**Hand-over note: cultivator for compact tractors**

I visited a dealer who sells 15 to 26 kW tractors to market gardeners and smallholders. They need a tractor-mounted spring-tine cultivator with a crumbler roller, to loosen the soil, pull weeds and leave a firm seedbed in one pass. Expect 400 a year. The dealer wants to sell at 1,200 euros, so it should cost us about 600 to make.

**Tractor**
- Three-point linkage, ISO 730 Category 1N: 400 mm over the lower pins' shoulders, 360 mm mast height.
- Lower pins 22 mm, linch-pin hole at least 39 mm from the shoulder; upper pin 19 mm; at least 44.5 mm free for the top link.
- The lower links drop to 200 mm above the ground.
- The tyres measure 1,150 mm over their outer edges. No wheel mark may be left unworked.

**Limits**
- Mass at most 140 kg, or the front wheels get light.
- At most 1,300 mm long at any setting, and 1,550 mm wide for garden gates.

**Work**
- Tracks no more than 140 mm apart.
- Any depth from the surface to 90 mm, in steps of 10 mm or less. One person sets it without tools, with at most 100 N of hand force while the implement is raised.
- About 300 N of draught on each point, up to 400 N on a single one in hard patches.
- There are stones. A point must be able to go back 90 mm and return, without touching anything else.
- The ground can put 1,200 N on the roller, at times on one spot.

**Life**
- Wet, abrasive soil; often left outdoors.
- Owners change worn parts themselves with ordinary spanners.
- It must stand by itself on level ground when uncoupled.

# The design

**What the soil and the tractor ask**

Eleven points at 300 N give 3.3 kN of draught. The lower pins stand 301 mm above the points, so the draught makes the top link push with 3.3 × 301/360 = 2.8 kN. The roller takes 1.2 kN about 920 mm behind the pins, and the implement's weight, also 1.2 kN, acts about 460 mm behind them. That adds 1.2 × 460/360 = 1.5 kN. The lower links pull against it all: (3.3 + 4.3)/2 = 3.8 kN each.

**1. Eleven tracks in two rows**

Tracks lie 125 mm apart. The outer shares span 1,250 + 35 = 1,285 mm, 67 mm beyond each tyre edge. Nine tracks at the permitted 140 mm span 1,155 mm, which leaves nothing for side play in the links. Ten would cover the tyres too, but an even number sets both rows off centre. Thirteen at 125 mm make the implement about 1,650 mm wide, too wide for the gate.

One row would leave 93 mm between tines, where weeds and clods jam. Two rows, five in front and six behind, leave 218 mm. A third row at the same 350 mm spacing makes the implement longer than 1,300 mm.

**2. One flat bar for most of the frame**

Rails, tine bars, front rail and roller arms are 50 x 15 mm S355 flat bar. One stock section, sawn and drilled, serves the cost aim. Four rails stand on edge on two tine bars that lie flat. The inner rails run almost in line with the hitch lugs. Two sockets inside the side rails can take wheels; none are fitted.

**3. A narrow mast braced to the frame**

Cranked legs and braces of 12 mm S235 bar form triangles with the inner rails. A 28 mm spacer between the braces keeps the 52 mm top-link gap open when the long M16 bolt is tightened. The hitch pins are C45, 21.9 and 18.95 mm across.

**4. Tines that give way to stones**

The tine is round-edged 32 x 10 mm spring steel at 42 HRC, looped round its bar. At 300 N the top of the loop sees 300 × 478 / 533 = 270 MPa, and somewhat more with the rounded edges and the curvature. I estimate that the point goes back 61 mm at 300 N and 102 mm at 500 N. An 8 mm strip is half as stiff: about 119 mm in normal work, enough to strike the crossbar at a shallow setting.

**5. Clamps instead of holes in the tine bars**

Holes for the tines would weaken the bars and fix the spacing. An 8 mm S355 clamp lies on the bar, and the tine's tail passes through a window in its leg. One M12 bolt ahead of the bar pinches bar and tail together. Two pressed tabs against the bar's front edge keep it square.

The shares are 6 mm C45 at 48 HRC and reversible. Their sides are cupped round the tine's edges, so one M10 plough bolt holds them without swivelling.

**6. An open cage, not a drum**

A 238 mm drum with a 6 mm wall weighs 44 kg in its shell alone, against about 18 kg for the cage's bars and rings. It would bring the implement to about 148 kg. A thinner drum could be light enough, but a closed drum presses clods in instead of breaking them.

Seven 32 x 6 mm bars stand on edge in five notched rings 305 mm apart. With 1,200 N on one bar midway, 1,200 × 305/4 / 1,024 = 89 MPa. Laid flat, the same bar would see 477 MPa and bend. A 3° skew brings each bar down gradually. It also makes the cage about 10 mm larger across at its ends than in the middle.

**7. Plain bushes in the dirt**

Sealed ball bearings cost more and depend on their seals in wet soil. Greased acetal bushes wear before the axles do and can be replaced. Pressed in, they would need a puller. So each slides into its cup with 0.3 mm play, more than the 0.1 mm or so that wet acetal swells, and an M6 screw through the cup's wall holds it. Play on the axle is 0.4 mm and end float 2.5 mm. Both plays together let the axle shift 0.2 + 0.15 = 0.35 mm off centre. The bush's lip reaches over the axle's shoulder with a 0.5 mm gap, through which fresh grease should drive grit out.

**8. One screw for both roller arms**

A pin in a row of holes 210 mm from the arm's pivot, at 20 mm pitch, moves the roller in steps of 20 × 455/210 = 43 mm, and has to be set on both sides. One M18 x 2.5 spindle on a crossbar moves both arms steplessly, 7 to 9 mm a turn. Its lead angle is 2.8°, well under the 6° or so of greased friction, so it holds when still; creep under vibration is to be tested. The nut block and the cross pin swivel, so the spindle is not bent. An M6 bolt with a lock nut holds the crank; a spring pin would have to be driven out before the block could be changed. The bolt bears about 23 kN in double shear, against 10 kN when the crank is forced against its stop.

**9. A tube for the crossbar**

With 1,200 N on the roller the spindle pushes 3.7 kN at 100 mm depth, and 1,200 × 451/128 = 4.2 kN at the upper stop. The crossbar then carries 2.1 kN × 647 mm = 1.36 kNm. The frame's flat bar would see about 400 MPa, beyond S355. A 50 x 40 x 6 mm tube sees about 170 MPa. It sits 15 mm above the arms' middle line, so that the rear tines can spring back under it.

**Making 400 a year**

- Rails, tine bars, lugs, arms, crossbar: sawn, and drilled in jigs where they have holes; square or plain mitred ends.
- Rings, ears, bracket plates, notice plates: laser cut, with no tooling to pay for. The laser also engraves the notices. Holes that must line up are drilled.
- Legs, braces, sockets: bent, with holes clear of the bends.
- Tines (4,400 a year): pierced and coiled soft, then hardened; generous radii.
- Clamps (4,400): pierced, half-sheared, cropped and bent from strip of one thickness.
- Shares (4,400): laser cut, pressed, countersunk, hardened, bevelled.
- Pins, stub axles, cups, spindle, bushes: turned from bar or tube, then drilled for pins and screws.
- Frame, roller, crossbar, bracket and arms: MIG welded in jigs and powder coated, with bores and threads masked. The end rings' bores have play, so the jig sets the line of the axles.
- Bought: bolts, nuts, washers, linch pins, split pin and grease nipples.

**Putting it together**

1. Weld and coat the frame, roller, crossbar, bracket and arms.
2. Hook each bare tine round its bar and roll it upright. Push it back, draw its tail through the clamp's window and bolt it. Add the shares.
3. Bolt on legs and braces with the spacer; fit the lower pins.
4. Slide in the bushes, turn their holes to the screws and screw them fast, fit the nipples, slide the arms onto the roller and bolt the crossbar between them.
5. Join the arms to the frame with the pivot pins.
6. Bolt on the bracket and lay the cross pin in its ears. Screw the block onto the spindle and bolt on the crank.
7. Lower the spindle through the cross pin, hang the block on its two screws with a notice plate under each one's nut, and fit the slotted nut and split pin.
8. Fit the upper pin and linch pins; grease the thread and bushes.

**Check against the brief**

| Target | Verdict |
|---|---|
| Category 1N hitch | Met: 400 and 360 mm; pins 21.9 and 18.95 mm; linch hole at 45 mm, over 39; gap 52 mm, over 44.5 |
| Wheel marks worked | Met: 1,285 mm over the outer shares |
| Tracks up to 140 mm | Met: 125 mm |
| Weeds pulled, firm seedbed in one pass | To be tested in the field: 90 mm lies between the shares' paths |
| Mass up to 140 kg | Met: about 122 kg |
| Length up to 1,300 mm | Met: about 1,140 mm with the roller fully raised |
| Width up to 1,550 mm | Met: 1,406 mm over the pivot heads |
| Depth 0 to 90 mm | Met: the links allow 301 − 200 = 101 mm; the roller's range is wider |
| Steps up to 10 mm, no tools | Met: stepless |
| Hand force up to 100 N | To be tested: about 25 N estimated |
| Draught 300 N, peaks of 400 N | To be tested: about 390 MPa estimated in the tine at 400 N; the clamp's grip is an estimated 200 Nm, against 400 N × 352 mm = 141 Nm; the mast's stress under the top link's 4.3 kN is still to be worked out |
| Point goes back 90 mm | To be tested: a rear tine meets the crossbar after an estimated 114 mm at zero depth, later when deeper |
| 1,200 N on the roller | To be tested: crossbar about 170 MPa; rear tine bar about 100 MPa in shear |
| Outdoors, wet soil | Not met yet: most bolts and nuts, the washers and the cross pin are only blackened; they will rust, and need zinc before release. To be tested: the coated or plated steel and the greased bushes |
| Spanner service | Met: shares, tines, clamps, crank and nut block unbolt; with its screw out, a bush comes out by hand, as its 0.3 mm play exceeds the 0.1 mm or so of swelling. To be tested: whether the grease still leaves under the lip, and not round the outside of the loose bush |
| Stands alone | Met only with the roller cranked down level with the shares; at a working setting it can rock back on a slope, and the roller can come down on a foot. A notice plate on each side of the crank's bracket tells the owner to wind the roller down onto the ground before uncoupling. That doesn't prevent the fall, so it stays open: a rear parking leg, not in the model yet, must be added |
| 600 euros | Not costed: materials, bought parts and hours must be priced before release; served by the single flat bar, laser-cut plates, plain bushes and single adjuster |

**Trade-offs, some still open**

- A big stone at a shallow setting can push a rear tine onto the crossbar.
- The adjuster's bracket twists the flat rear tine bar. Bar and crossbar stand about twice the roller load, not three times, so the implement must not be dropped on its roller. The shock of a normal set-down must be worked out, and both made stronger if it is more.
- The bushes have only grease for a seal and are wearing parts.
- The tines have no rib and are not shot peened, which shortens their fatigue life. Load cycles must show whether they need peening.
- Tightening the clamp bolt to 80 Nm takes the clamp's nose to about first yield. That leaves nothing for overtightening, so the clamp must be thicker or of stronger steel.

design.py (build123d, millimetres) builds the pieces and their assembly, and ends with product, the parts list, where each made piece names the folder of its shop programs. Its other words: bodies: what moves as one, the first standing still; joins: how the copies of a body hold; joints: a tree, each at 0 in the pose drawn; stops: copies that meet at the end of a range; loops: pins that close a linkage; order: each copy with the way it comes from, and how far; show: about six seconds of the product at work; stands: false if it is held, hung or bolted down; mounted: what a wall, door or bench holds; flexes: a piece that bends as the hinge; carries: the load of its use; yearly: how many are made in a year; spec: the ratings, loads, sizes and flows of such a product. Part 1 of 2:

FILE: design.py
"""Spring-tine cultivator with crumbler roller. +x is the way of travel, x = 0 the middle of the rear tine bar."""
from math import atan2, cos, degrees, radians, sin, tan

from build123d import *


# Frame: flat bar, welded with 7 mm fillets. Heights on the frame count from the top of the tine bars.
DECK = 352
WIDTH, NOSE = 1350, 520
FLAT_W, FLAT_T = 50, 15
PLATE, THICK_PLATE = 8, 12
ROW_GAP, INNER_Y, RAIL_MITRE = 350, 195, 25
SIDE_Y = (WIDTH - FLAT_T) / 2
EYE_X, EYE_Z = 62, FLAT_W / 2  # the hole in each rail, for a brace or a roller arm
M6_HOLE, M10_HOLE, M12_HOLE, M16_HOLE, M24_HOLE = 6.4, 10.5, 13, 17, 24.5
SOCKET_X, SOCKET_W, SOCKET_OUT, SOCKET_H = 200, 56, 30, 45
SHEET, SHEET_R = 5, 5  # wheel sockets: thickness, inside bend radius

# Hitch: pins, span, mast height and top link gap to ISO 730 Category 1N
HITCH_SPAN, MAST_HEIGHT, MAST_GAP = 400, 360, 52
LOWER_D, UPPER_D, UPPER_HOLE, LINCH_HOLE = 21.9, 18.95, 19.5, 12
LOWER_L, LOWER_LINCH, LOWER_THREAD, COLLAR_D, COLLAR_T = 62, 45, 48, 36, 6  # collar and M24 stud
UPPER_L, UPPER_LINCH, UPPER_HEAD_D, UPPER_HEAD_T = 104, 88, 25, 12
LUG_W, LUG_H, LUG_TOP = 75, 140, 55  # wide enough for the mast's feet to stand clear of the lugs' welds
LUG_Y = HITCH_SPAN / 2 - COLLAR_T - FLAT_T / 2
HITCH_X = NOSE + LUG_W / 2
MAST_T, MAST_R, MAST_LEAN = 12, 30, 8.5
LEG_W, LEG_CRANK, LEG_FOOT, LEG_HEAD = 50, 45, 75, 126
BRACE_W, BRACE_END = 40, 95
HOLE_END, TOP_END, HEAD_PITCH = 25, 30, 65  # bolt and pin holes from the ends, and from each other
SPACER_D, SPACER_WALL, SPACER_L = 30, 6, MAST_GAP - 2 * MAST_T

# Tines. A path is a list of straights (length) and bends (angle, radius) along the middle of a strip.
TINE_W, TINE_T, TINE_EDGE, TINE_PITCH = 32, 10, 4, 250  # the round-edged 32 x 10 flat of stock S-tines
TAIL_X, CLAMP_BOLT_X = 44, FLAT_W / 2 + M12_HOLE / 2
LOOP, TINE_GIVE = Vector(25, 25), 15.5  # a share springs back about the middle of the loop: degrees for 100 mm, under 500 N
SEAT = 60  # the straight foot that carries the share
TINE_PATH = [89, (85, 34), (130, 106), (130, 106), 72, (-113, 108), (-20, 150), SEAT]
SHARE_W, SHARE_T, SHARE_CORNER, SHARE_BEVEL, SHARE_SINK = 35, 6, 12, 8, 19
SHARE_CUP, SHARE_CUP_R = 30, 5  # its sides turn back round the tine's edges, so that it cannot swivel
NIB_SLOT = 4.5  # keeps the plough bolt from turning
SHARE_PATH = [25, (14, 100), SEAT, (14, 100), 25]
CLAMP_W, CLAMP_T, CLAMP_R, CLAMP_BEND, CLAMP_NOSE, CLAMP_LEG = 52, 8, 8, 80, 47, 29
TAB_D, TAB_H, TAB_PITCH = 8, 4.5, 32.5  # two tabs, pressed out of the nose, hold the clamp square to the bar's front edge
WINDOW_W, WINDOW_H = TINE_W + 1, TINE_T + 2  # the clamp can tilt on the tail, and so takes up coats and a thick or thin bar

# Roller: seven straight bars lie askew in five notched rings
BARS, BAR_W, BAR_T, BAR_L, BAR_R, BAR_SKEW = 7, 32, 6, 1270, 103, 3
RING_D, RING_BORE, RING_PITCH, NOTCH_W = 205, 160, 305, 7
SPOKE_W, SPOKE_TURN, HUB_D, ROLLER_TURN = 18, -180 / BARS, 52, 21
STUB_D, STUB_BACK = 35, 8  # the stubs slide in the end rings, and the welding jig sets their line and span
CUP_D, CUP_L = 48, 44
BUSH_D, BUSH_BORE, BUSH_L, BUSH_PLAY = 40, 25, 35, 0.3  # a plastic bush, which wears before the stub does, and slides out by hand
BUSH_SCREW_L, BUSH_SCREW_Z, BUSH_SCREW_SEAT, BUSH_HOLE = 8, 20, 23.4, 7  # its M6 screw, through the cup's wall, ends 3 short of the journal
JOURNAL_D, END_FLOAT = 24.6, 2.5  # play for a plastic bush between two weldments
LIP_L, LIP_BORE = 6, STUB_D + 1  # the bush's lip reaches over the stub's shoulder, and leaves a narrow gap full of grease against the soil
CUP_STEP_D = 31  # the bush's seat; behind it is room for grease
GREASE_HOLE, NIPPLE_PITCH, NIPPLE_THREAD = 6, 1, 5.5  # tapped for a DIN 71412 nipple: fresh grease drives the grit out under the lip

# Roller arms and crossbar. Places on an arm: along it from the pivot, and above its middle line.
ARM_REACH, ARM_END, ARM_DIP, ARM_GAP, ARM_HOLE = 455, 28, 34, 1.5, 25
ARM_Y = WIDTH / 2 + ARM_GAP
STUB_OUT = ARM_Y - CUP_L + LIP_L - END_FLOAT / 2 - 2 * RING_PITCH - PLATE / 2
PIVOT_D, PIVOT_L, PIVOT_THREAD, PIVOT_AF, PIVOT_HEAD = 24.7, FLAT_T + 2 * ARM_GAP, 38, 30, 10  # shoulder
CROSS_AT, FLANGE_L, FLANGE_PITCH = 210, 116, 84
TUBE_W, TUBE_H = 50, 40
TUBE_WALL, TUBE_R = 6, 9
TUBE_RISE = 15  # above the arms' middle line, so that the rear tines spring back under it
VENT = 8  # lets the air out of the tube while it is welded
TUBE_L = 2 * (ARM_Y - PLATE)
EAR_W, EAR_H, EAR_R, EAR_GAP, EAR_HOLE = 68, 60, 22, 36, 25

# Depth adjuster
BASE_L, BASE_PITCH, CHEEK_R, WEB_Z, WEB_W = 150, 116, 22, 45, 30
BLOCK_X, BLOCK_Z, BLOCK, BLOCK_L, CHEEK_GAP = -37, 122, 40, 47, 48
NOTICE_L, NOTICE_W, NOTICE_T, NOTICE_END = 90, 60, 2, 15  # hangs from the block's screw, under the jam nut
DOG_D, DOG_L, SEAT_D, SEAT_DEPTH = 8.5, 6, 8.7, 7  # the block swivels on the plain points of two DIN 561 M12 screws
CROSS_PIN_D, CROSS_PIN_L, CROSS_PIN_AF, CROSS_PIN_HOLE, FLATS_W = 24.7, 60, 20, 12.5, 26
SPINDLE_D, SPINDLE_PITCH, SHANK_D, SHANK_TOP, THREAD_TOP = 18, 2.5, 20, 110, 222  # M18 locks itself; the shank's step ends its travel
RELIEF_D, RELIEF_L = 14.5, 5  # lets the block run right down to that step
TIP_D, TIP_END, NUT_PLAY, SPLIT_HOLE = 12, -30, 0.3, 2.5
SPLIT_Z = -CROSS_PIN_AF / 2 - NUT_PLAY - 12
SPIGOT_D, BOSS_BORE, BOSS_D, BOSS_L, BOSS_AF = 13.9, 14, 30, 24, 26
CRANK_BOLT_L = 40  # the crank's M6 bolt, class 8.8, bears 23 kN in double shear, one plane in its thread; the screw gives 10 kN at its stop
NECK_L = 48  # the boss's neck, as thick as the shank, meets the block and stops the crossbar short of the rear tines
CRANK_D, CRANK_R, CRANK_BEND, CRANK_RISE, CRANK_TURN = 12, 110, 18, 36, 15
KNOB_D, KNOB_FLAT, KNOB_TOP = 25, 9, 11.5  # the ball keeps a small flat where it is parted off
KNOB_HOLE, KNOB_DEPTH = 12.2, 10  # welded onto the crank's end

# Standard parts, by thread: across flats, bolt head, nut, lock nut
HEX = {6: (10, 4, 5.2, 8), 10: (16, 6.4, 8.4, 11.9), 12: (18, 7.5, 10.8, 14.9), 16: (24, 10, 14.8, 19.1), 24: (36, 15, 21.5, 27.1)}
PITCH = {6: 1, 10: 1.5, 12: 1.75, 16: 2, 24: 3}
WASHER = {12: (13, 24, 2.5), 16: (17, 30, 3)}
M12_BOLT_L, CLAMP_BOLT_L, BRACKET_BOLT_L, BLOCK_BOLT_L, M16_BOLT_L, MAST_BOLT_L = 45, 55, 50, 40, 55, 100
SIDES = (-1, 1)
ON_BASE = (Align.CENTER, Align.CENTER, Align.MIN)
UNDER = (Align.CENTER, Align.CENTER, Align.MAX)


def centre_line(path):
    """The middle line of a bent strip or rod: it starts at the origin along +x and bends in the xy plane."""
    at, way = Vector(0, 0), Vector(1, 0)
    with BuildLine(mode=Mode.PRIVATE) as line:
        for move in path:
            edge = JernArc(at, way, move[1], move[0]) if isinstance(move, tuple) else Line(at, at + way * move)
            at, way = edge @ 1, edge % 1
    return line.wire()


def station(path, distance):
    """The plane at a distance along a strip (negative: from its end): x runs along it, z is its left-hand normal."""
    line = centre_line(path)
    share = distance / line.length % 1
    return Plane(line @ share, line % share, Vector(0, 0, 1).cross(line % share))


def cranked(first, offset, angle, last):
    """The path of a mast bar whose ends lie parallel and offset; first and last reach to the corners."""
    corner = MAST_R * tan(radians(angle / 2))
    return [first - corner, (angle, MAST_R), offset / sin(radians(angle)) - 2 * corner, (-angle, MAST_R), last - corner]


# Worked-out places, as (x, z) on the frame
LEG_OFFSET = LUG_Y - FLAT_T / 2 - MAST_T - MAST_GAP / 2
LEG_PATH = cranked(LEG_FOOT, LEG_OFFSET, LEG_CRANK, LEG_HEAD)
LEG_RISE = LEG_FOOT + LEG_OFFSET / tan(radians(LEG_CRANK)) + LEG_HEAD - HOLE_END - TOP_END
MAST_WAY = Vector(sin(radians(MAST_LEAN)), cos(radians(MAST_LEAN)))
EYE, FOOT = Vector(EYE_X, EYE_Z), Vector(HITCH_X, EYE_Z)
TOP_PIN, HEAD_BOLT = FOOT + MAST_WAY * LEG_RISE, FOOT + MAST_WAY * (LEG_RISE - HEAD_PITCH)
LOWER_PIN = Vector(HITCH_X, TOP_PIN.Y - MAST_HEIGHT)
BRACE_OFFSET = INNER_Y - FLAT_T / 2 - MAST_GAP / 2
BRACE_CRANK = degrees(atan2(BRACE_OFFSET, (HEAD_BOLT - EYE).length + 2 * (HOLE_END - BRACE_END)))
BRACE_PATH = cranked(BRACE_END, BRACE_OFFSET, BRACE_CRANK, BRACE_END)
CROSS_PIN = EYE + Vector(-CROSS_AT, TUBE_RISE + EAR_H).rotate(Axis.Z, ARM_DIP)
AXLE = EYE + Vector(-ARM_REACH, 0).rotate(Axis.Z, ARM_DIP)
NUT_BLOCK = Vector(BLOCK_X, BLOCK_Z)
SPINDLE_WAY, SPINDLE_SPAN = (NUT_BLOCK - CROSS_PIN).normalized(), (NUT_BLOCK - CROSS_PIN).length

# Holes of the bent bars: distance along the bar, diameter
LEG_HOLES = [(HOLE_END, M16_HOLE), (-TOP_END - HEAD_PITCH, M16_HOLE), (-TOP_END, UPPER_HOLE)]
BRACE_HOLES = [(HOLE_END, M16_HOLE), (-HOLE_END, M16_HOLE)]
TINE_HOLES = [(TAIL_X - CLAMP_BOLT_X, M12_HOLE), (-SEAT / 2, M10_HOLE)]
CRANK_PATH = [CRANK_R - BOSS_D / 2 - CRANK_BEND, (90, CRANK_BEND), CRANK_RISE - CRANK_BEND]
SHARE_SEAT = station(SHARE_PATH, centre_line(SHARE_PATH).length / 2)
SHARE_EDGE = SHARE_SEAT.to_local_coords(Vector(2, 0.5 - SHARE_T / 2, 0))  # trimmed back by 2, the edge keeps a land of 0.5
SHARE_L = -2 * SHARE_EDGE.X
CLAMP_PATH = [CLAMP_NOSE + FLAT_W / 2, (CLAMP_BEND, CLAMP_R + CLAMP_T / 2), CLAMP_LEG]
TABS = [((FLAT_W + TAB_D) / 2, side * TAB_PITCH / 2) for side in SIDES]
# The window's floor meets the tail at the back of the clamp's leg: so far down from the bend, and at this x
WINDOW_DOWN = (FLAT_T + TINE_T - CLAMP_R + (CLAMP_R + CLAMP_T) * cos(radians(CLAMP_BEND))) / sin(radians(CLAMP_BEND))
WINDOW_X = -FLAT_W / 2 - (CLAMP_R + CLAMP_T) * sin(radians(CLAMP_BEND)) - WINDOW_DOWN * cos(radians(CLAMP_BEND))


def bent_bar(path, width, thickness, holes, edge=0):
    line = centre_line(path)
    places = [station(path, distance) for distance, _ in holes]
    with BuildPart() as bar:
        with BuildSketch(Plane.YZ):
            RectangleRounded(thickness, width, edge) if edge else Rectangle(thickness, width)
        sweep(path=line)
        for place, (_, d) in zip(places, holes):
            with Locations(place):
                Cylinder(d / 2, 2 * thickness, mode=Mode.SUBTRACT)
    return bar.part


def turned(profile):
    """A piece turned about z, from the (diameter, z) corners of its half section."""
    with BuildPart() as piece:
        with BuildSketch(Plane.XZ):
            Polygon(*[(d / 2, z) for d, z in profile], align=None)
        revolve(axis=Axis.Z)
    return piece.part


def cross_drilled(blank, *holes):
    """Holes along x, each given as (diameter, z)."""
    with BuildPart() as piece:
        add(blank)
        for d, z in holes:
            with Locations(Plane.YZ.shift_origin((0, 0, z))):
                Hole(d / 2)
    return piece.part


def side_drilled(blank, z, *holes):
    """Holes toward -x only, each given as (diameter, distance from the middle at which it starts)."""
    with BuildPart() as piece:
        add(blank)
        for d, start in holes:
            with Locations(Pos(-start, 0, z) * Rot(0, -90, 0)):
                Cylinder(d / 2, CUP_D, align=ON_BASE, mode=Mode.SUBTRACT)
    return piece.part


def plate(length, width, thickness, holes=(), d=0):
    with BuildPart() as piece:
        Box(length, width, thickness, align=ON_BASE)
        if holes:
            with Locations(*holes):
                Hole(d / 2)
    return piece.part


# ---- Frame
def make_rail():
    with BuildPart() as rail:
        with BuildSketch():
            heel, end = -FLAT_W / 2, NOSE - FLAT_T
            Polygon((heel, 0), (end, 0), (end, FLAT_W), (heel + FLAT_W * tan(radians(RAIL_MITRE)), FLAT_W), align=None)
            with Locations(EYE):
                Circle(M16_HOLE / 2, mode=Mode.SUBTRACT)
        extrude(amount=FLAT_T / 2, both=True)
    return rail.part


def make_front_rail():
    return plate(WIDTH, FLAT_W, FLAT_T)


def make_front_tine_bar():
    return plate(WIDTH, FLAT_W, FLAT_T)


BASE_HOLES = [(-BASE_PITCH / 2, 0), (BASE_PITCH / 2, 0)]


def make_rear_tine_bar():
    return plate(WIDTH, FLAT_W, FLAT_T, BASE_HOLES, M12_HOLE)


LUG_HOLES = [(EYE_Z, M16_HOLE), (LOWER_PIN.Y, M24_HOLE)]


def make_hitch_lug():
    with BuildPart() as lug:
        with Locations((0, LUG_TOP - LUG_H / 2)):
            Box(LUG_W, LUG_H, FLAT_T)
        for height, d in LUG_HOLES:
            with Locations((0, height)):
                Hole(d / 2)
    return lug.part


def make_wheel_socket():
    with BuildPart() as socket:
        with BuildSketch(Plane.XZ) as section:
            Rectangle(SOCKET_W, SOCKET_OUT, align=(Align.CENTER, Align.MIN))
            fillet(section.vertices().group_by(Axis.Y)[0], SHEET_R + SHEET)
            with Locations((0, SHEET + SOCKET_OUT)):
                RectangleRounded(SOCKET_W - 2 * SHEET, 2 * SOCKET_OUT, SHEET_R, mode=Mode.SUBTRACT)
        extrude(amount=SOCKET_H / 2, both=True)
        Hole(M16_HOLE / 2)
    return socket.part


# ---- Hitch
def make_mast_leg():
    return bent_bar(LEG_PATH, LEG_W, MAST_T, LEG_HOLES)


def make_brace():
    return bent_bar(BRACE_PATH, BRACE_W, MAST_T, BRACE_HOLES)


def sleeve(d, bore, length, edge=0.5):
    return [(bore, length), (d - 2 * edge, length), (d, length - edge), (d, edge), (d - 2 * edge, 0), (bore, 0)]


LOWER = [(0, LOWER_L), (LOWER_D - 6, LOWER_L), (LOWER_D, LOWER_L - 5), (LOWER_D, 0), (COLLAR_D, 0), (COLLAR_D, -COLLAR_T),
         (24, -COLLAR_T), (24, 2 - COLLAR_T - LOWER_THREAD), (20, -COLLAR_T - LOWER_THREAD), (0, -COLLAR_T - LOWER_THREAD)]
UPPER = [(0, UPPER_L), (UPPER_D - 6, UPPER_L), (UPPER_D, UPPER_L - 5), (UPPER_D, 0), (UPPER_HEAD_D, 0),
         (UPPER_HEAD_D, 2 - UPPER_HEAD_T), (UPPER_HEAD_D - 4, -UPPER_HEAD_T), (0, -UPPER_HEAD_T)]


def make_spacer():
    with BuildPart() as spacer:
        Cylinder(SPACER_D / 2, SPACER_L, align=ON_BASE)
        Hole(SPACER_D / 2 - SPACER_WALL)
    return spacer.part


def make_lower_hitch_pin():
    return cross_drilled(turned(LOWER), (LINCH_HOLE, LOWER_LINCH))


def make_upper_hitch_pin():
    return cross_drilled(turned(UPPER), (LINCH_HOLE, UPPER_LINCH))


# ---- Tines
def make_spring_tine():
    # The shank stays flat, without a rolled-in rib
    return bent_bar(TINE_PATH, TINE_W, TINE_T, TINE_HOLES, TINE_EDGE)


def share_strip(front, back, width):
    """The cupped strip between two levels, counted from the share's back; its seat lies about the origin."""
    line = centre_line(SHARE_PATH)
    flat, slope = TINE_W / 2 - TINE_EDGE, radians(SHARE_CUP)
    with BuildPart() as strip:
        with BuildSketch(Plane((0, -SHARE_T / 2), (0, 0, 1), (-1, 0, 0))):
            with BuildLine():
                rims = []
                for level in (front, back):
                    corner = flat + (SHARE_CUP_R + level) * tan(slope / 2)
                    drop = level - (width / 2 - corner) * tan(slope)
                    FilletPolyline((-width / 2, drop), (-corner, level), (corner, level), (width / 2, drop), radius=SHARE_CUP_R + level)
                    rims.append(drop)
                for side in SIDES:
                    Line(*[(side * width / 2, drop) for drop in rims])
            make_face()
        sweep(path=line)
    return SHARE_SEAT.to_local_coords(strip.part)


def make_share():
    """Reversible: both ends are rounded and bevelled."""
    blank = share_strip(SHARE_T, 0, SHARE_W + 2)
    with BuildPart() as share:
        add(blank)
        with BuildSketch():
            RectangleRounded(SHARE_L, SHARE_W, SHARE_CORNER)
        extrude(amount=SHARE_W, both=True, mode=Mode.INTERSECT)
        with Locations((0, 0, SHARE_T / 2)):
            CounterSinkHole(M10_HOLE / 2, SHARE_SINK / 2, counter_sink_angle=90)
        Box(SHARE_SINK / 2, NIB_SLOT, SHARE_T, align=(Align.MAX, Align.CENTER, Align.CENTER), mode=Mode.SUBTRACT)
        for end in SIDES:
            split(bisect_by=Plane((-end * SHARE_EDGE.X, 0, SHARE_EDGE.Z), z_dir=(end * tan(radians(SHARE_BEVEL)), 0, 1)), keep=Keep.BOTTOM)
    return share.part


def make_tine_clamp():
    """The bolt, at 80 Nm, pinches the bar between nose and tail, and levers the tail onto the window's floor."""
    blank = Plane((CLAMP_NOSE, 0, CLAMP_T / 2), (-1, 0, 0), (0, -1, 0)) * bent_bar(CLAMP_PATH, CLAMP_W, CLAMP_T, [])
    with BuildPart() as clamp:
        add(blank)
        with Locations(*TABS):
            Cylinder(TAB_D / 2, TAB_H, align=UNDER)
            with Locations((0, 0, CLAMP_T)):
                Cylinder(TAB_D / 2, TAB_H, align=UNDER, mode=Mode.SUBTRACT)
        with Locations((CLAMP_BOLT_X, 0)):
            Hole(M12_HOLE / 2)
        with Locations(Pos(WINDOW_X, 0, -FLAT_T - TINE_T) * Rot(0, 90 - CLAMP_BEND, 0)):
            Box(2 * CLAMP_T + 2, WINDOW_W, WINDOW_H, align=ON_BASE, mode=Mode.SUBTRACT)
    return clamp.part


# ---- Roller
def ring(from_middle, spoked=False):
    with BuildPart() as piece:
        with BuildSketch():
            Circle(RING_D / 2)
            Circle(RING_BORE / 2, mode=Mode.SUBTRACT)
            if spoked:
                for turn in (SPOKE_TURN, SPOKE_TURN + 90):
                    Rectangle((RING_D + RING_BORE) / 2 - PLATE, SPOKE_W, rotation=turn)
                Circle(HUB_D / 2)
                Circle(STUB_D / 2 + 0.15, mode=Mode.SUBTRACT)
            with PolarLocations(0, BARS), Locations((BAR_R, from_middle * tan(radians(BAR_SKEW)))):
                Rectangle(BAR_W, NOTCH_W, mode=Mode.SUBTRACT)
        extrude(amount=PLATE / 2, both=True)
    return piece.part


def make_middle_ring():
    return ring(0)


def make_inner_ring():
    return ring(RING_PITCH)


def make_end_ring():
    return ring(2 * RING_PITCH, spoked=True)


def make_roller_bar():
    return plate(BAR_W, BAR_T, BAR_L)


STUB = [(0, STUB_OUT + BUSH_L), (JOURNAL_D - 3, STUB_OUT + BUSH_L), (JOURNAL_D, STUB_OUT + BUSH_L - 1.5), (JOURNAL_D, STUB_OUT),
        (STUB_D, STUB_OUT), (STUB_D, -PLATE - STUB_BACK), (0, -PLATE - STUB_BACK)]
CUP_STEP = CUP_L - LIP_L - BUSH_L

CUP = [*sleeve(CUP_D, BUSH_D, CUP_L)[:-1], (CUP_STEP_D, 0), (CUP_STEP_D, CUP_STEP), (BUSH_D, CUP_STEP)]
BUSH = [*sleeve(BUSH_D - BUSH_PLAY, LIP_BORE, BUSH_L + LIP_L, 1)[:-1], (BUSH_BORE, 0), (BUSH_BORE, BUSH_L), (LIP_BORE, BUSH_L)]


def make_stub_axle():
    return turned(STUB)


def make_bearing_cup():
    # The tapped hole faces back, away from the load, and has a spot-faced seat for the screw's head
    return side_drilled(turned(CUP), BUSH_SCREW_Z, (6, 0), (14, BUSH_SCREW_SEAT))


def make_bush():
    return side_drilled(turned(BUSH), BUSH_SCREW_Z - CUP_STEP, (BUSH_HOLE, 0))


# ---- Roller arms and crossbar
FLANGE_HOLES = [(-FLANGE_PITCH / 2, 0), (FLANGE_PITCH / 2, 0)]
ARM_HOLES = [(0, ARM_HOLE), *[(x - CROSS_AT, M12_HOLE) for x, _ in FLANGE_HOLES], (-ARM_REACH, GREASE_HOLE)]
PIVOT = [(0, PIVOT_L + PIVOT_THREAD), (13, PIVOT_L + PIVOT_THREAD), (16, PIVOT_L + PIVOT_THREAD - 1.5), (16, PIVOT_L),
         (PIVOT_D, PIVOT_L), (PIVOT_D, 0), (PIVOT_AF + 5, 0), (PIVOT_AF + 5, 2 - PIVOT_HEAD), (PIVOT_AF - 2, -PIVOT_HEAD), (0, -PIVOT_HEAD)]

def make_roller_arm():
    # The ends are sawn square
    with BuildPart() as arm:
        with Locations((-ARM_REACH / 2, 0)):
            Box(ARM_REACH + 2 * ARM_END, FLAT_W, FLAT_T)
        for x, d in ARM_HOLES:
            with Locations((x, 0)):
                Hole(d / 2)
    return arm.part


def make_pivot_pin():
    blank = turned(PIVOT)
    with BuildPart() as pin:
        add(blank)
        with BuildSketch():
            RegularPolygon(PIVOT_AF / 2, 6, major_radius=False)
        extrude(amount=PIVOT_L + PIVOT_THREAD, both=True, mode=Mode.INTERSECT)
    return pin.part


def make_crossbar():
    with BuildPart() as tube:
        with BuildSketch():
            RectangleRounded(TUBE_W, TUBE_H, TUBE_R)
            RectangleRounded(TUBE_W - 2 * TUBE_WALL, TUBE_H - 2 * TUBE_WALL, TUBE_R - TUBE_WALL, mode=Mode.SUBTRACT)
        extrude(amount=TUBE_L / 2, both=True)
    return tube.part


def make_crossbar_flange():
    with BuildPart() as flange:
        with BuildSketch():
            Rectangle(FLANGE_L, FLAT_W)
            with Locations((0, (FLAT_W + TUBE_RISE) / 2)):
                Trapezoid(FLANGE_L, TUBE_RISE, 30)
            with Locations(*FLANGE_HOLES):
                Circle(M12_HOLE / 2, mode=Mode.SUBTRACT)
            with Locations((0, TUBE_RISE)):
                Circle(VENT / 2, mode=Mode.SUBTRACT)
        extrude(amount=PLATE / 2, both=True)
    return flange.part


def upright(width, thickness, foot, eye, radius, hole):
    """A plate whose sides run from its foot to a round head about the eye."""
    with BuildPart() as piece:
        with BuildSketch():
            with BuildLine():
                sides = []
                for hand in (1, -1):
                    corner = Vector(hand * width / 2, foot)
                    reach = ((eye - corner).length ** 2 - radius**2) ** 0.5
                    way = (eye - corner).normalized().rotate(Axis.Z, -hand * degrees(atan2(radius, reach)))
                    sides.append(Line(corner, corner + way * reach))
                ThreePointArc(sides[0] @ 1, eye + Vector(0, radius), sides[1] @ 1)
                Line(sides[0] @ 0, sides[1] @ 0)
            make_face()
            with Locations(eye):
                Circle(hole / 2, mode=Mode.SUBTRACT)
        extrude(amount=thickness / 2, both=True)
    return piece.part


def make_crossbar_ear():
    blank = upright(EAR_W, PLATE, 0, Vector(0, EAR_H), EAR_R, EAR_HOLE)
    with BuildPart() as ear:
        add(blank)
        with BuildSketch():  # the saddle that sits over the tube
            Rectangle(TUBE_W + 0.5, TUBE_H)
        extrude(amount=PLATE, both=True, mode=Mode.SUBTRACT)
    return ear.part


# ---- Depth adjuster
def make_bracket_base():
    return plate(BASE_L, FLAT_W, THICK_PLATE, BASE_HOLES, M12_HOLE)


def make_bracket_cheek():
    return upright(FLAT_W, THICK_PLATE, THICK_PLATE, NUT_BLOCK, CHEEK_R, 12)


def make_bracket_web():
    return plate(WEB_W, CHEEK_GAP, PLATE)


def make_notice_plate():
    """Engraved: BEFORE UNCOUPLING WIND ROLLER DOWN TO THE GROUND."""
    with BuildPart() as notice:
        with BuildSketch():
            with Locations((NOTICE_L / 2 - NOTICE_END, 0)):
                RectangleRounded(NOTICE_L, NOTICE_W, 5)
            Circle(M12_HOLE / 2, mode=Mode.SUBTRACT)
        extrude(amount=NOTICE_T)
    return notice.part


def make_nut_block():
    with BuildPart() as block:
        Box(BLOCK, BLOCK_L, BLOCK)
        Hole(SPINDLE_D / 2)
        for face in (Plane.XZ, -Plane.XZ):
            with Locations(face.offset(BLOCK_L / 2)):
                Cylinder(SEAT_D / 2, SEAT_DEPTH, align=UNDER, mode=Mode.SUBTRACT)
    return block.part


CROSS = sleeve(CROSS_PIN_D, 0, CROSS_PIN_L, 1)


def make_cross_pin():
    blank = cross_drilled(turned(CROSS), (CROSS_PIN_HOLE, CROSS_PIN_L / 2))
    with BuildPart() as pin:
        add(blank)
        with Locations((0, 0, CROSS_PIN_L / 2)), GridLocations(2 * CROSS_PIN_AF, 0, 2, 1):  # flats for shoulder and nut
            Box(CROSS_PIN_AF, CROSS_PIN_D, FLATS_W, mode=Mode.SUBTRACT)
    return pin.part


SPINDLE_TOP, CRANK_BOLT_Z = THREAD_TOP + NECK_L + BOSS_L, THREAD_TOP + NECK_L + BOSS_L / 2
SPINDLE = [(0, SPINDLE_TOP), (SPIGOT_D - 2, SPINDLE_TOP), (SPIGOT_D, SPINDLE_TOP - 1), (SPIGOT_D, THREAD_TOP), (SPINDLE_D - 3, THREAD_TOP),
           (SPINDLE_D, THREAD_TOP - 1.5), (SPINDLE_D, SHANK_TOP), (SHANK_D, SHANK_TOP), (SHANK_D, CROSS_PIN_AF / 2),
           (TIP_D, CROSS_PIN_AF / 2), (TIP_D, TIP_END + 1.5), (TIP_D - 3, TIP_END), (0, TIP_END)]
BOSS = [*sleeve(BOSS_D, BOSS_BORE, BOSS_L, 1.5)[:-1], (SHANK_D, 0), (SHANK_D, -NECK_L), (BOSS_BORE, -NECK_L)]


def make_spindle():
    blank = cross_drilled(turned(SPINDLE), (M6_HOLE, CRANK_BOLT_Z), (SPLIT_HOLE, SPLIT_Z))
    with BuildPart() as spindle:
        add(blank)
        with BuildSketch(Plane.XY.offset(SHANK_TOP)):
            Circle(SHANK_D / 2)
            Circle(RELIEF_D / 2, mode=Mode.SUBTRACT)
        extrude(amount=RELIEF_L, mode=Mode.SUBTRACT)
    return spindle.part


def make_crank_boss():
    blank = cross_drilled(turned(BOSS), (M6_HOLE, BOSS_L / 2))
    with BuildPart() as boss:
        add(blank)
        with Locations((0, 0, BOSS_L / 2)), GridLocations(2 * BOSS_AF, 0, 2, 1):  # flats for the bolt's head and nut
            Box(BOSS_AF, BOSS_D, 2 * BOSS_L, mode=Mode.SUBTRACT)
    return boss.part


def make_crank():
    line = centre_line(CRANK_PATH)
    with BuildPart() as crank:
        with BuildSketch(Plane.YZ):
            Circle(CRANK_D / 2)
        sweep(path=line)
    return crank.part


def make_knob():
    with BuildPart() as knob:
        Sphere(KNOB_D / 2)
        split(bisect_by=Plane.XY.offset(KNOB_FLAT), keep=Keep.BOTTOM)
        split(bisect_by=Plane.XY.offset(-KNOB_TOP))
        with Locations((0, 0, KNOB_FLAT)):
            Hole(KNOB_HOLE / 2, KNOB_DEPTH)
    return knob.part


# ---- Bought parts
def hexagon(af, height):
    with BuildPart() as piece:
        with BuildSketch():
            RegularPolygon(af / 2, 6, major_radius=False)
        extrude(amount=height)
        Cone(af / 2 + height, af / 2, height, align=ON_BASE, mode=Mode.INTERSECT)
    return piece.part


def make_bolt(d, length):
    head = hexagon(*HEX[d][:2])
    with BuildPart() as bolt:
        add(head)
        Cylinder(d / 2, length, align=UNDER)
    return bolt.part


def make_block_bolt():
    head = hexagon(16, 9)
    with BuildPart() as bolt:
        add(head)
        Cylinder(6, BLOCK_BOLT_L - DOG_L, align=UNDER)
        Cylinder(DOG_D / 2, BLOCK_BOLT_L, align=UNDER)
    return bolt.part


def make_nut(d, lock=True):
    af, _, height, overall = HEX[d]
    body = hexagon(af, height)
    with BuildPart() as nut:
        add(body)
        if lock:
            with Locations((0, 0, height)):
                Cone(0.47 * af, 0.4 * af, overall - height, align=ON_BASE)
        Hole(d / 2)
    return nut.part


def make_washer(d):
    bore, outside, thickness = WASHER[d]
    return turned([(bore, 0), (outside, 0), (outside, thickness), (bore, thickness)])


def make_plough_bolt():
    body = turned([(0, 0), (SHARE_SINK, 0), (10, 5 - SHARE_SINK / 2), (10, -30), (0, -30)])
    with BuildPart() as bolt:
        add(body)
        Box(9, 3.2, 4.5, align=(Align.MAX, Align.CENTER, Align.MAX))  # the nib
    return bolt.part


def make_slotted_nut():
    body = hexagon(18, 15)
    with BuildPart() as nut:
        add(body)
        Hole(6)
        with Locations((0, 0, 10)), PolarLocations(0, 3):
            Box(25, 3.5, 5, align=ON_BASE, mode=Mode.SUBTRACT)
    return nut.part


def make_split_pin():
    """Doubled wire, drawn with its legs opened; the eye lies toward +x."""
    leg = [5, (-50, 2), 19, (-55, 1.5)]
    path = [*leg, (290, 2.05), *leg[::-1]]
    line = centre_line(path)
    return Plane((line @ 0 + line @ 1) / 2, line % 0 - line % 1, (0, 0, 1)).location.inverse() * bent_bar(path, 1.3, 1, [])


def make_grease_nipple():  # its sprung ball shuts the hole
    body = hexagon(7, 3)
    with BuildPart() as nipple:
        add(body)
        Cylinder(GREASE_HOLE / 2, NIPPLE_THREAD, align=UNDER)
        Cylinder(2.25, 7, align=ON_BASE)
        with Locations((0, 0, 7)):
            Sphere(3.25)
        split(bisect_by=Plane.XY.offset(9.5), keep=Keep.BOTTOM)
    return nipple.part


def make_linch_ring():
    with BuildPart() as spring:
        with BuildLine(Plane((0, 2, 0), (1, 0, 0), (0, -1, -0.15))) as line:  # snapped shut round the hitch pin, both ends in the head
            CenterArc((0, -15), 22, 96, 348)
        with BuildSketch(Plane(line.line @ 0, z_dir=line.line % 0)):
            Circle(1.25)
        sweep()
    return spring.part


def make_linch_pin():
    spring = make_linch_ring()
    with BuildPart() as pin:
        Cylinder(5, 45, align=UNDER)
        Box(14, 12, 12, align=ON_BASE)
        add(spring, mode=Mode.SUBTRACT)
    return pin.part


# ---- Places
TINES = [(0, (k - 2.5) * TINE_PITCH) for k in range(6)] + [(ROW_GAP, (k - 2) * TINE_PITCH) for k in range(5)]


def world(place, y=0):
    return Vector(place.X, y, DECK + place.Y)


def across(place, y, way, x_dir=(1, 0, 0)):
    """At a place (x, z) on the frame, with z pointing across the machine: to +y if way is 1."""
    return Plane(world(place, y), x_dir, (0, way, 0)).location


def slanted(way):
    return Vector(way.X, 0, way.Y)


def leaning(place, y, way, side):
    """For a cranked bar that starts behind its first hole, runs along way, and is offset toward the middle."""
    return Plane(world(place - way * HOLE_END, y), slanted(way), slanted(way).cross(Vector(0, -side, 0))).location


SPINDLE_PLANE = Plane(world(CROSS_PIN), slanted(SPINDLE_WAY.rotate(Axis.Z, -90)), slanted(SPINDLE_WAY))

if __name__ == "__main__":
    rail, lug, socket, leg, brace = make_rail(), make_hitch_lug(), make_wheel_socket(), make_mast_leg(), make_brace()
    tine, clamp, share, plough_bolt = make_spring_tine(), make_tine_clamp(), make_share(), make_plough_bolt()
    inner_ring, end_ring, roller_bar, stub = make_inner_ring(), make_end_ring(), make_roller_bar(), make_stub_axle()
    arm, cup, bush, pivot_pin, flange = make_roller_arm(), make_bearing_cup(), make_bush(), make_pivot_pin(), make_crossbar_flange()
    ear, cheek, lower_pin, linch_pin = make_crossbar_ear(), make_bracket_cheek(), make_lower_hitch_pin(), make_linch_pin()
    bolt_12, bracket_bolt, block_bolt = make_bolt(12, M12_BOLT_L), make_bolt(12, BRACKET_BOLT_L), make_block_bolt()
    clamp_bolt, bolt_16, weld_nut = make_bolt(12, CLAMP_BOLT_L), make_bolt(16, M16_BOLT_L), make_nut(16, False)
    nut_10, nut_12, nut_16, nut_24, jam_nut = make_nut(10), make_nut(12), make_nut(16), make_nut(24), make_nut(12, False)
    washer_12, washer_16, linch_ring, nipple = make_washer(12), make_washer(16), make_linch_ring(), make_grease_nipple()
    notice, bush_screw = make_notice_plate(), make_bolt(6, BUSH_SCREW_L)

    deck, flip = Pos(0, 0, DECK), Rot(180, 0, 0)
    sockets = [across(Vector(SOCKET_X, EYE_Z), s * (SIDE_Y - FLAT_T / 2 - SOCKET_OUT), s) for s in SIDES]
    # M16 joints: the face under the head, and the grip
    m16 = [*[(across(FOOT, s * (LUG_Y + FLAT_T / 2), s), FLAT_T + MAST_T) for s in SIDES],
           *[(across(EYE, s * (INNER_Y + FLAT_T / 2), s), FLAT_T + MAST_T) for s in SIDES],
           (across(HEAD_BOLT, MAST_GAP / 2 + MAST_T, 1), MAST_GAP + 2 * MAST_T)]
    lower_pins = [across(LOWER_PIN, s * HITCH_SPAN / 2, s, (0, 0, 1)) for s in SIDES]
    upper_pin = across(TOP_PIN, -MAST_GAP / 2 - MAST_T, 1, slanted(MAST_WAY))
    linch_pins = [*[p * Pos(LOWER_D / 2, 0, LOWER_LINCH) for p in lower_pins], upper_pin * Pos(UPPER_D / 2, 0, UPPER_LINCH)]

    clamps = [Pos(x, y, DECK) for x, y in TINES]
    tines = [p * Plane((TAIL_X, 0, -FLAT_T - TINE_T / 2), (-1, 0, 0), (0, 1, 0)).location for p in clamps]
    feet = [p * station(TINE_PATH, -SEAT / 2).location * flip for p in tines]

    arms = across(EYE, 0, -1) * Rot(0, 0, ARM_DIP)  # z runs along the pivots, toward -y
    halves = [arms, arms * flip]
    roller = across(AXLE, 0, -1) * Rot(0, 0, ROLLER_TURN)
    ends = [roller, roller * Rot(0, 0, 2 * SPOKE_TURN) * flip]
    # M12 joints: the face under the washer, and the grip
    m12 = [*[(h * Pos(x - CROSS_AT, 0, ARM_Y + FLAT_T), FLAT_T + PLATE) for h in halves for x, _ in FLANGE_HOLES],
           *[(deck * Pos(0, y, THICK_PLATE), FLAT_T + THICK_PLATE) for y, _ in BASE_HOLES]]
    cheeks = [across(NUT_BLOCK, s * CHEEK_GAP / 2, s) for s in SIDES]
    spindle = SPINDLE_PLANE.location
    screw = spindle * Rot(0, 0, CRANK_TURN + 90)
    boss = screw * Pos(0, 0, THREAD_TOP + NECK_L)
    crank = boss * Pos(0, 0, BOSS_L / 2) * Rot(0, 0, -90)

    assembly = Compound(children=[
        deck * Pos(0, 0, -FLAT_T) * Rot(0, 0, 90) * make_rear_tine_bar(),  # Rear tine bar-1
        deck * Pos(ROW_GAP, 0, -FLAT_T) * Rot(0, 0, 90) * make_front_tine_bar(),  # Front tine bar-1
        *[across(Vector(), y, -1) * rail for y in (-SIDE_Y, SIDE_Y, -INNER_Y, INNER_Y)],  # Rail
        deck * Plane((NOSE - FLAT_T, 0, FLAT_W / 2), (0, 1, 0), (1, 0, 0)).location * make_front_rail(),  # Front rail-1
        *[across(Vector(HITCH_X, 0), s * LUG_Y, -1) * lug for s in SIDES],  # Hitch lug
        *[p * socket for p in sockets],  # Wheel socket
        *[p * flip * weld_nut for p in sockets],  # Weld nut
        *[p * Pos(0, 0, SOCKET_OUT - M16_BOLT_L) * flip * bolt_16 for p in sockets],  # Socket bolt
        *[leaning(FOOT, s * (LUG_Y - (FLAT_T + MAST_T) / 2), MAST_WAY, s) * leg for s in SIDES],  # Mast leg
        *[leaning(EYE, s * (INNER_Y - (FLAT_T + MAST_T) / 2), (HEAD_BOLT - EYE).normalized(), s) * brace for s in SIDES],  # Brace
        across(HEAD_BOLT, -SPACER_L / 2, 1) * make_spacer(),  # Spacer-1
        *[p * bolt_16 for p, _ in m16[:4]],  # Bolt M16
        m16[4][0] * make_bolt(16, MAST_BOLT_L),  # Mast bolt-1
        *[p * Pos(0, 0, -grip) * flip * washer_16 for p, grip in m16],  # Washer M16
        *[p * Pos(0, 0, -grip - WASHER[16][2]) * flip * nut_16 for p, grip in m16],  # Lock nut M16
        *[p * lower_pin for p in lower_pins],  # Lower hitch pin
        *[p * Pos(0, 0, -COLLAR_T - FLAT_T) * flip * nut_24 for p in lower_pins],  # Lock nut M24
        upper_pin * make_upper_hitch_pin(),  # Upper hitch pin-1
        *[p * Rot(0, 90, 90) * linch_pin for p in linch_pins],  # Linch pin
        *[p * Rot(0, 90, 90) * linch_ring for p in linch_pins],  # Linch ring
        *[p * tine for p in tines],  # Spring tine
        *[p * clamp for p in clamps],  # Tine clamp
        *[p * Pos(CLAMP_BOLT_X, 0, CLAMP_T) * clamp_bolt for p in clamps],  # Clamp bolt
        *[p * Pos(CLAMP_BOLT_X, 0, -FLAT_T - TINE_T) * flip * nut_12 for p in clamps],  # Clamp nut
        *[p * Pos(0, 0, (TINE_T + SHARE_T) / 2) * share for p in feet],  # Share
        *[p * Pos(0, 0, TINE_T / 2 + SHARE_T) * plough_bolt for p in feet],  # Plough bolt
        *[p * Pos(0, 0, -TINE_T / 2) * flip * nut_10 for p in feet],  # Share nut
        roller * make_middle_ring(),  # Middle ring-1
        *[p * Pos(0, 0, RING_PITCH) * inner_ring for p in ends],  # Inner ring
        *[p * Pos(0, 0, 2 * RING_PITCH) * end_ring for p in ends],  # End ring
        *[roller * p * Rot(-BAR_SKEW, 0, 0) * Pos(0, 0, -BAR_L / 2) * roller_bar for p in PolarLocations(BAR_R, BARS)],  # Roller bar
        *[p * Pos(0, 0, 2 * RING_PITCH + PLATE / 2) * stub for p in ends],  # Stub axle
        *[h * Pos(0, 0, ARM_Y + FLAT_T / 2) * arm for h in halves],  # Roller arm
        *[h * Pos(-ARM_REACH, 0, ARM_Y) * flip * cup for h in halves],  # Bearing cup
        *[h * Pos(-ARM_REACH, 0, ARM_Y - CUP_STEP) * flip * bush for h in halves],  # Bush
        *[h * Pos(-ARM_REACH, 0, ARM_Y) * flip * Pos(-BUSH_SCREW_SEAT, 0, BUSH_SCREW_Z) * Rot(0, -90, 0) * bush_screw for h in halves],  # Bush screw
        *[h * Pos(-ARM_REACH, 0, ARM_Y + FLAT_T) * nipple for h in halves],  # Grease nipple
        *[h * Pos(0, 0, WIDTH / 2 + PIVOT_L) * flip * pivot_pin for h in halves],  # Pivot pin

        *[h * Pos(0, 0, WIDTH / 2 - FLAT_T) * flip * nut_16 for h in halves],  # Pivot nut
        arms * Pos(-CROSS_AT, TUBE_RISE) * make_crossbar(),  # Crossbar-1
        *[arms * Pos(-CROSS_AT, 0, -s * (TUBE_L + PLATE) / 2) * flange for s in SIDES],  # Crossbar flange
        *[arms * Pos(-CROSS_AT, TUBE_RISE, -s * (EAR_GAP + PLATE) / 2) * ear for s in SIDES],  # Crossbar ear
        *[p * washer_12 for p, _ in m12],  # Washer M12
        *[p * Pos(0, 0, WASHER[12][2]) * bolt_12 for p, _ in m12[:4]],  # Bolt M12
        *[p * Pos(0, 0, WASHER[12][2]) * bracket_bolt for p, _ in m12[4:]],  # Bracket bolt
        *[p * Pos(0, 0, -grip) * flip * nut_12 for p, grip in m12],  # Lock nut M12
        deck * Rot(0, 0, 90) * make_bracket_base(),  # Bracket base-1
        *[across(Vector(), s * (CHEEK_GAP + THICK_PLATE) / 2, -1) * cheek for s in SIDES],  # Bracket cheek
        deck * Pos(BLOCK_X * WEB_Z / BLOCK_Z, 0, WEB_Z) * make_bracket_web(),  # Bracket web-1
        spindle * Pos(0, 0, SPINDLE_SPAN) * make_nut_block(),  # Nut block-1
        *[p * Pos(0, 0, BLOCK_BOLT_L - DOG_L - 0.3) * block_bolt for p in cheeks],  # Block bolt
        *[p * Pos(0, 0, THICK_PLATE) * Rot(0, 0, 90 * s) * notice for p, s in zip(cheeks, SIDES)],  # Notice plate
        *[p * Pos(0, 0, THICK_PLATE + NOTICE_T) * jam_nut for p in cheeks],  # Jam nut
        spindle * Rot(0, -90, 0) * Rot(90, 0, 0) * Pos(0, 0, -CROSS_PIN_L / 2) * make_cross_pin(),  # Cross pin-1
        screw * make_spindle(),  # Spindle-1
        screw * Pos(0, 0, -CROSS_PIN_AF / 2 - NUT_PLAY) * flip * make_slotted_nut(),  # Slotted nut-1
        screw * Pos(-12, 0, SPLIT_Z) * Rot(90, 0, 0) * make_split_pin(),  # Split pin-1
        boss * make_crank_boss(),  # Crank boss-1
        boss * Pos(BOSS_AF / 2, 0, BOSS_L / 2) * Rot(0, 90, 0) * make_bolt(6, CRANK_BOLT_L),  # Crank bolt-1
        boss * Pos(-BOSS_AF / 2, 0, BOSS_L / 2) * Rot(0, -90, 0) * make_nut(6),  # Crank nut-1
        crank * Pos(BOSS_D / 2, 0) * Rot(90, 0, 0) * make_crank(),  # Crank-1
        crank * Pos(CRANK_R, 0, CRANK_RISE - KNOB_DEPTH + KNOB_FLAT) * flip * make_knob(),  # Knob-1
    ])

RED, BLACK, ZINC, DARK = "#c4101f paint", "black paint", "zinc steel", "blackened steel"
S235, S355, C45 = "mild steel S235", "structural steel S355", "steel C45"


def made(material, finish, *names):
    return {name: {"folder": name.lower().replace(" ", "_"), "material": material, "finish": finish} for name in names}

def bought(standard, finish, *names):
    return {name: {"bought": standard, "finish": finish} for name in names}


def copies(name, *numbers):
    return [f"{name}-{n}" for n in numbers]


def pair(*names):
    return [f"{name}-{n}" for name in names for n in (1, 2)]


def put(names, way=None, travel=0, **more):
    return {"put": names, **({"from": way, "travel": travel} if way else {}), **more}


def outward(name, travel, first=1, way=1):
    """Two steps for a pair of copies that come from the two sides (way -1: from the middle)."""
    return [put([f"{name}-{first + k}"], [0, s * way, 0], travel) for k, s in enumerate(SIDES)]


def thread(d, pitch, start, end, male=True, x=0):
    return {"male": male, "d": d, "pitch": pitch, "from": [x, 0, start], "to": [x, 0, end]}


UP, DOWN, ACROSS = [0, 0, 1], [0, 0, -1], [0, 1, 0]
ALONG_SPINDLE = SPINDLE_PLANE.z_dir
CRANK_WAY = SPINDLE_PLANE.x_dir.rotate(Axis((0, 0, 0), ALONG_SPINDLE), CRANK_TURN)
CRANK_BOLT_WAY = ALONG_SPINDLE.cross(CRANK_WAY)
FOOT_NORMAL = station(TINE_PATH, -SEAT / 2).z_dir
SHARE_FACE = Vector(FOOT_NORMAL.X, 0, -FOOT_NORMAL.Y)
EVERY_TINE, EVERY_BAR = range(1, len(TINES) + 1), range(1, BARS + 1)
RAILS, RINGS = copies("Rail", 1, 2, 3, 4), ["Middle ring-1", *pair("Inner ring", "End ring")]
HITCH_PINS = [*pair("Lower hitch pin"), "Upper hitch pin-1"]
ROLL_IN, ROLL_ABOUT = 14, Vector(60, 20)  # a bare tine is fed in foot first, hooked round its bar and rolled upright
HOOK_ON = [[x, 0, z] for x, z in ((-90, -5), (0, 25), (10, 15), (105, 65), (95, 85), (0, 90), (-110, 60), (0, 170))]
CLAMP_TILT, TILT_ABOUT, PUSH_BACK = 20, Vector(-35, 0), 83
BESIDE = {n: [0, 45 if (y < 0) == (x == 0) else -45, 0] for n, (x, y) in enumerate(TINES, 1)}  # out of a loop, away from the rails
WORKING = 14 * 360  # fourteen turns lift the roller for a working depth of about 100
CRANK_IN = (SPINDLE_SPAN + BLOCK / 2 - THREAD_TOP) / SPINDLE_PITCH * 360
CRANK_OUT = (SPINDLE_SPAN - BLOCK / 2 - SHANK_TOP) / SPINDLE_PITCH * 360

PIECES = {
    **made(S355, RED, "Rail", "Front rail", "Front tine bar", "Rear tine bar", "Hitch lug", "Roller arm", "Crossbar", "Bracket base"),
    **made(S355, BLACK, "Tine clamp"),
    **made(S235, RED, "Wheel socket", "Mast leg", "Brace", "Bearing cup", "Crossbar flange", "Crossbar ear",
           "Bracket cheek", "Bracket web", "Nut block"),
    **made(S235, BLACK, "Middle ring", "Inner ring", "End ring", "Roller bar", "Stub axle"),
    **made(S235, ZINC, "Spacer", "Crank", "Crank boss", "Knob", "Notice plate"),
    **made(C45, ZINC, "Lower hitch pin", "Upper hitch pin", "Pivot pin", "Spindle"),
    **made(C45, DARK, "Cross pin"),
    **made("spring steel", BLACK, "Spring tine"),
    **made(C45, BLACK, "Share"),
    **made("acetal (POM)", "black plastic", "Bush"),
    **bought(f"ISO4017 M16x{M16_BOLT_L}", DARK, "Bolt M16", "Socket bolt"),  # with no wheels fitted, the socket bolts bear on the rails at 30 Nm
    **bought(f"ISO4017 M16x{MAST_BOLT_L}", ZINC, "Mast bolt"),
    **bought(f"ISO4017 M12x{M12_BOLT_L}", DARK, "Bolt M12"),
    **bought(f"hexagon bolt ISO 4014 M12x{CLAMP_BOLT_L}", DARK, "Clamp bolt"),  # its plain shank lies against the bar's edge
    **bought(f"ISO4017 M12x{BRACKET_BOLT_L}", DARK, "Bracket bolt"),
    **bought(f"hexagon set screw with dog point DIN 561 M12x{BLOCK_BOLT_L}", DARK, "Block bolt"),
    **bought("plough bolt with nib DIN 604 M10x30", DARK, "Plough bolt"),
    **bought("nylon-insert lock nut ISO 7040 M24", DARK, "Lock nut M24"),
    **bought("nylon-insert lock nut ISO 7040 M16", DARK, "Lock nut M16", "Pivot nut"),
    **bought("nylon-insert lock nut ISO 7040 M12", DARK, "Lock nut M12", "Clamp nut"),
    **bought("nylon-insert lock nut ISO 7040 M10", DARK, "Share nut"),
    **bought("ISO4032 M12", ZINC, "Jam nut"),
    **bought("ISO4032 M16", RED, "Weld nut"),  # a plain unplated nut, coated with the frame
    **bought("ISO7089 M16", DARK, "Washer M16"),
    **bought("ISO7089 M12", DARK, "Washer M12"),
    **bought(f"hexagon bolt ISO 4014 M6x{CRANK_BOLT_L}", ZINC, "Crank bolt"),
    **bought("nylon-insert lock nut ISO 7040 M6", ZINC, "Crank nut"),
    **bought(f"ISO4017 M6x{BUSH_SCREW_L}", ZINC, "Bush screw"),
    **bought("grease nipple DIN 71412 A M6x1", ZINC, "Grease nipple"),
    **bought("slotted nut DIN 935 M12", ZINC, "Slotted nut"),
    **bought("split pin ISO 1234 2.5x28", ZINC, "Split pin"),
    **bought("linch pin DIN 11023 10x45", ZINC, "Linch pin", "Linch ring"),
}
for name, threads in {
    "Lower hitch pin": [thread(24, 3, -COLLAR_T - 6, -COLLAR_T - LOWER_THREAD)],
    "Pivot pin": [thread(16, 2, PIVOT_L + FLAT_T - 4, PIVOT_L + PIVOT_THREAD)],
    "Spindle": [thread(SPINDLE_D, SPINDLE_PITCH, SHANK_TOP + RELIEF_L, THREAD_TOP), thread(TIP_D, 1.75, TIP_END, -8)],
    "Nut block": [thread(SPINDLE_D, SPINDLE_PITCH, -BLOCK / 2, BLOCK / 2, False)],
    "Roller arm": [thread(GREASE_HOLE, NIPPLE_PITCH, -FLAT_T / 2, FLAT_T / 2, False, -ARM_REACH)],
    "Grease nipple": [thread(GREASE_HOLE, NIPPLE_PITCH, 0, -NIPPLE_THREAD)],
    "Plough bolt": [thread(10, 1.5, -8, -30)],
    "Slotted nut": [thread(12, 1.75, 0, 10, False)],
    "Clamp bolt": [thread(12, 1.75, 30 - CLAMP_BOLT_L, -CLAMP_BOLT_L)],
    "Crank bolt": [thread(6, 1, 18 - CRANK_BOLT_L, -CRANK_BOLT_L)],
    "Bearing cup": [{"male": False, "d": 6, "pitch": 1, "from": [-BUSH_SCREW_SEAT, 0, BUSH_SCREW_Z], "to": [-BUSH_D / 2, 0, BUSH_SCREW_Z]}],
    "Block bolt": [thread(12, 1.75, -4, DOG_L - BLOCK_BOLT_L)],
    **{name: [thread(d, PITCH[d], 0, HEX[d][2], False)] for name, d in (
        ("Lock nut M24", 24), ("Lock nut M16", 16), ("Pivot nut", 16), ("Lock nut M12", 12), ("Clamp nut", 12), ("Share nut", 10), ("Crank nut", 6))},
}.items():
    PIECES[name]["threads"] = threads
for name in ("Linch ring", "Split pin"):
    PIECES[name]["flexible"] = True
PIECES["Linch ring"]["material"] = "spring steel"

WELDS = [  # MIG fillets
    *[(rail, bar) for rail in RAILS for bar in ("Rear tine bar-1", "Front tine bar-1", "Front rail-1")],
    *[(ring, bar) for ring in RINGS for bar in copies("Roller bar", *EVERY_BAR)],
    *zip(pair("Wheel socket", "Weld nut", "Stub axle", "Bearing cup"), pair("Rail", "Wheel socket", "End ring", "Roller arm")),
    *[(lug, "Front rail-1") for lug in pair("Hitch lug")],
    *[(piece, "Crossbar-1") for piece in pair("Crossbar flange", "Crossbar ear")],
    *[(cheek, piece) for cheek in pair("Bracket cheek") for piece in ("Bracket base-1", "Bracket web-1")],
    ("Crank-1", "Crank boss-1"), ("Knob-1", "Crank-1"),
]

ORDER = [
    put(["Rear tine bar-1"]), put(RAILS, UP, 60), put(["Front tine bar-1"], DOWN, 30), put(["Front rail-1"], [1, 0, 0], 30),
    put(pair("Hitch lug"), [1, 0, 0], 30), put(pair("Wheel socket"), UP, 60), *outward("Weld nut", 30, way=-1),
    *outward("Socket bolt", 60, way=-1),
    *[put([f"Spring tine-{n}"], turn={"at": world(ROLL_ABOUT + Vector(x, 0), y), "axis": ACROSS, "angle": -ROLL_IN}, path=HOOK_ON)
      for n, (x, y) in enumerate(TINES, 1)],
    # With the tine pushed back, the clamp is held nose up on the bar; the tail comes through its window, and the tabs drop over the edge
    *[put([f"Tine clamp-{n}"], turn={"at": world(TILT_ABOUT + Vector(x, 0), y), "axis": ACROSS, "angle": -CLAMP_TILT},
          aside={f"Spring tine-{n}": [-PUSH_BACK, 0, 0]}, path=[BESIDE[n], [0, 0, 200]])
      for n, (x, y) in enumerate(TINES, 1)],
    *[put([f"Clamp bolt-{n}"], path=[[0, 0, CLAMP_BOLT_L + 10], BESIDE[n]]) for n in EVERY_TINE],
    put(copies("Clamp nut", *EVERY_TINE), path=[[0, 0, -29], [0, 40, 0]]),
    put(copies("Share", *EVERY_TINE), SHARE_FACE, 30), put(copies("Plough bolt", *EVERY_TINE), SHARE_FACE, 40),
    put(copies("Share nut", *EVERY_TINE), -SHARE_FACE, 25),
    put(pair("Mast leg"), UP, 80), put(pair("Brace"), UP, 150), put(["Spacer-1"], [1, 0, 0], 60),
    *outward("Bolt M16", 60), *outward("Bolt M16", 60, first=3), put(["Mast bolt-1"], ACROSS, 110),
    *[step for name in ("Washer M16", "Lock nut M16") for step in (
        *outward(name, 30, way=-1), put([f"{name}-5"], [0, -1, 0], 30),
        *[put([f"{name}-{n}"], path=[[0, -29 * s, 0], [0, 0, 30], [0, -80 * s, 0], [0, 0, 150]]) for n, s in zip((3, 4), SIDES)])],
    *outward("Lower hitch pin", 60), *outward("Lock nut M24", 40, way=-1),
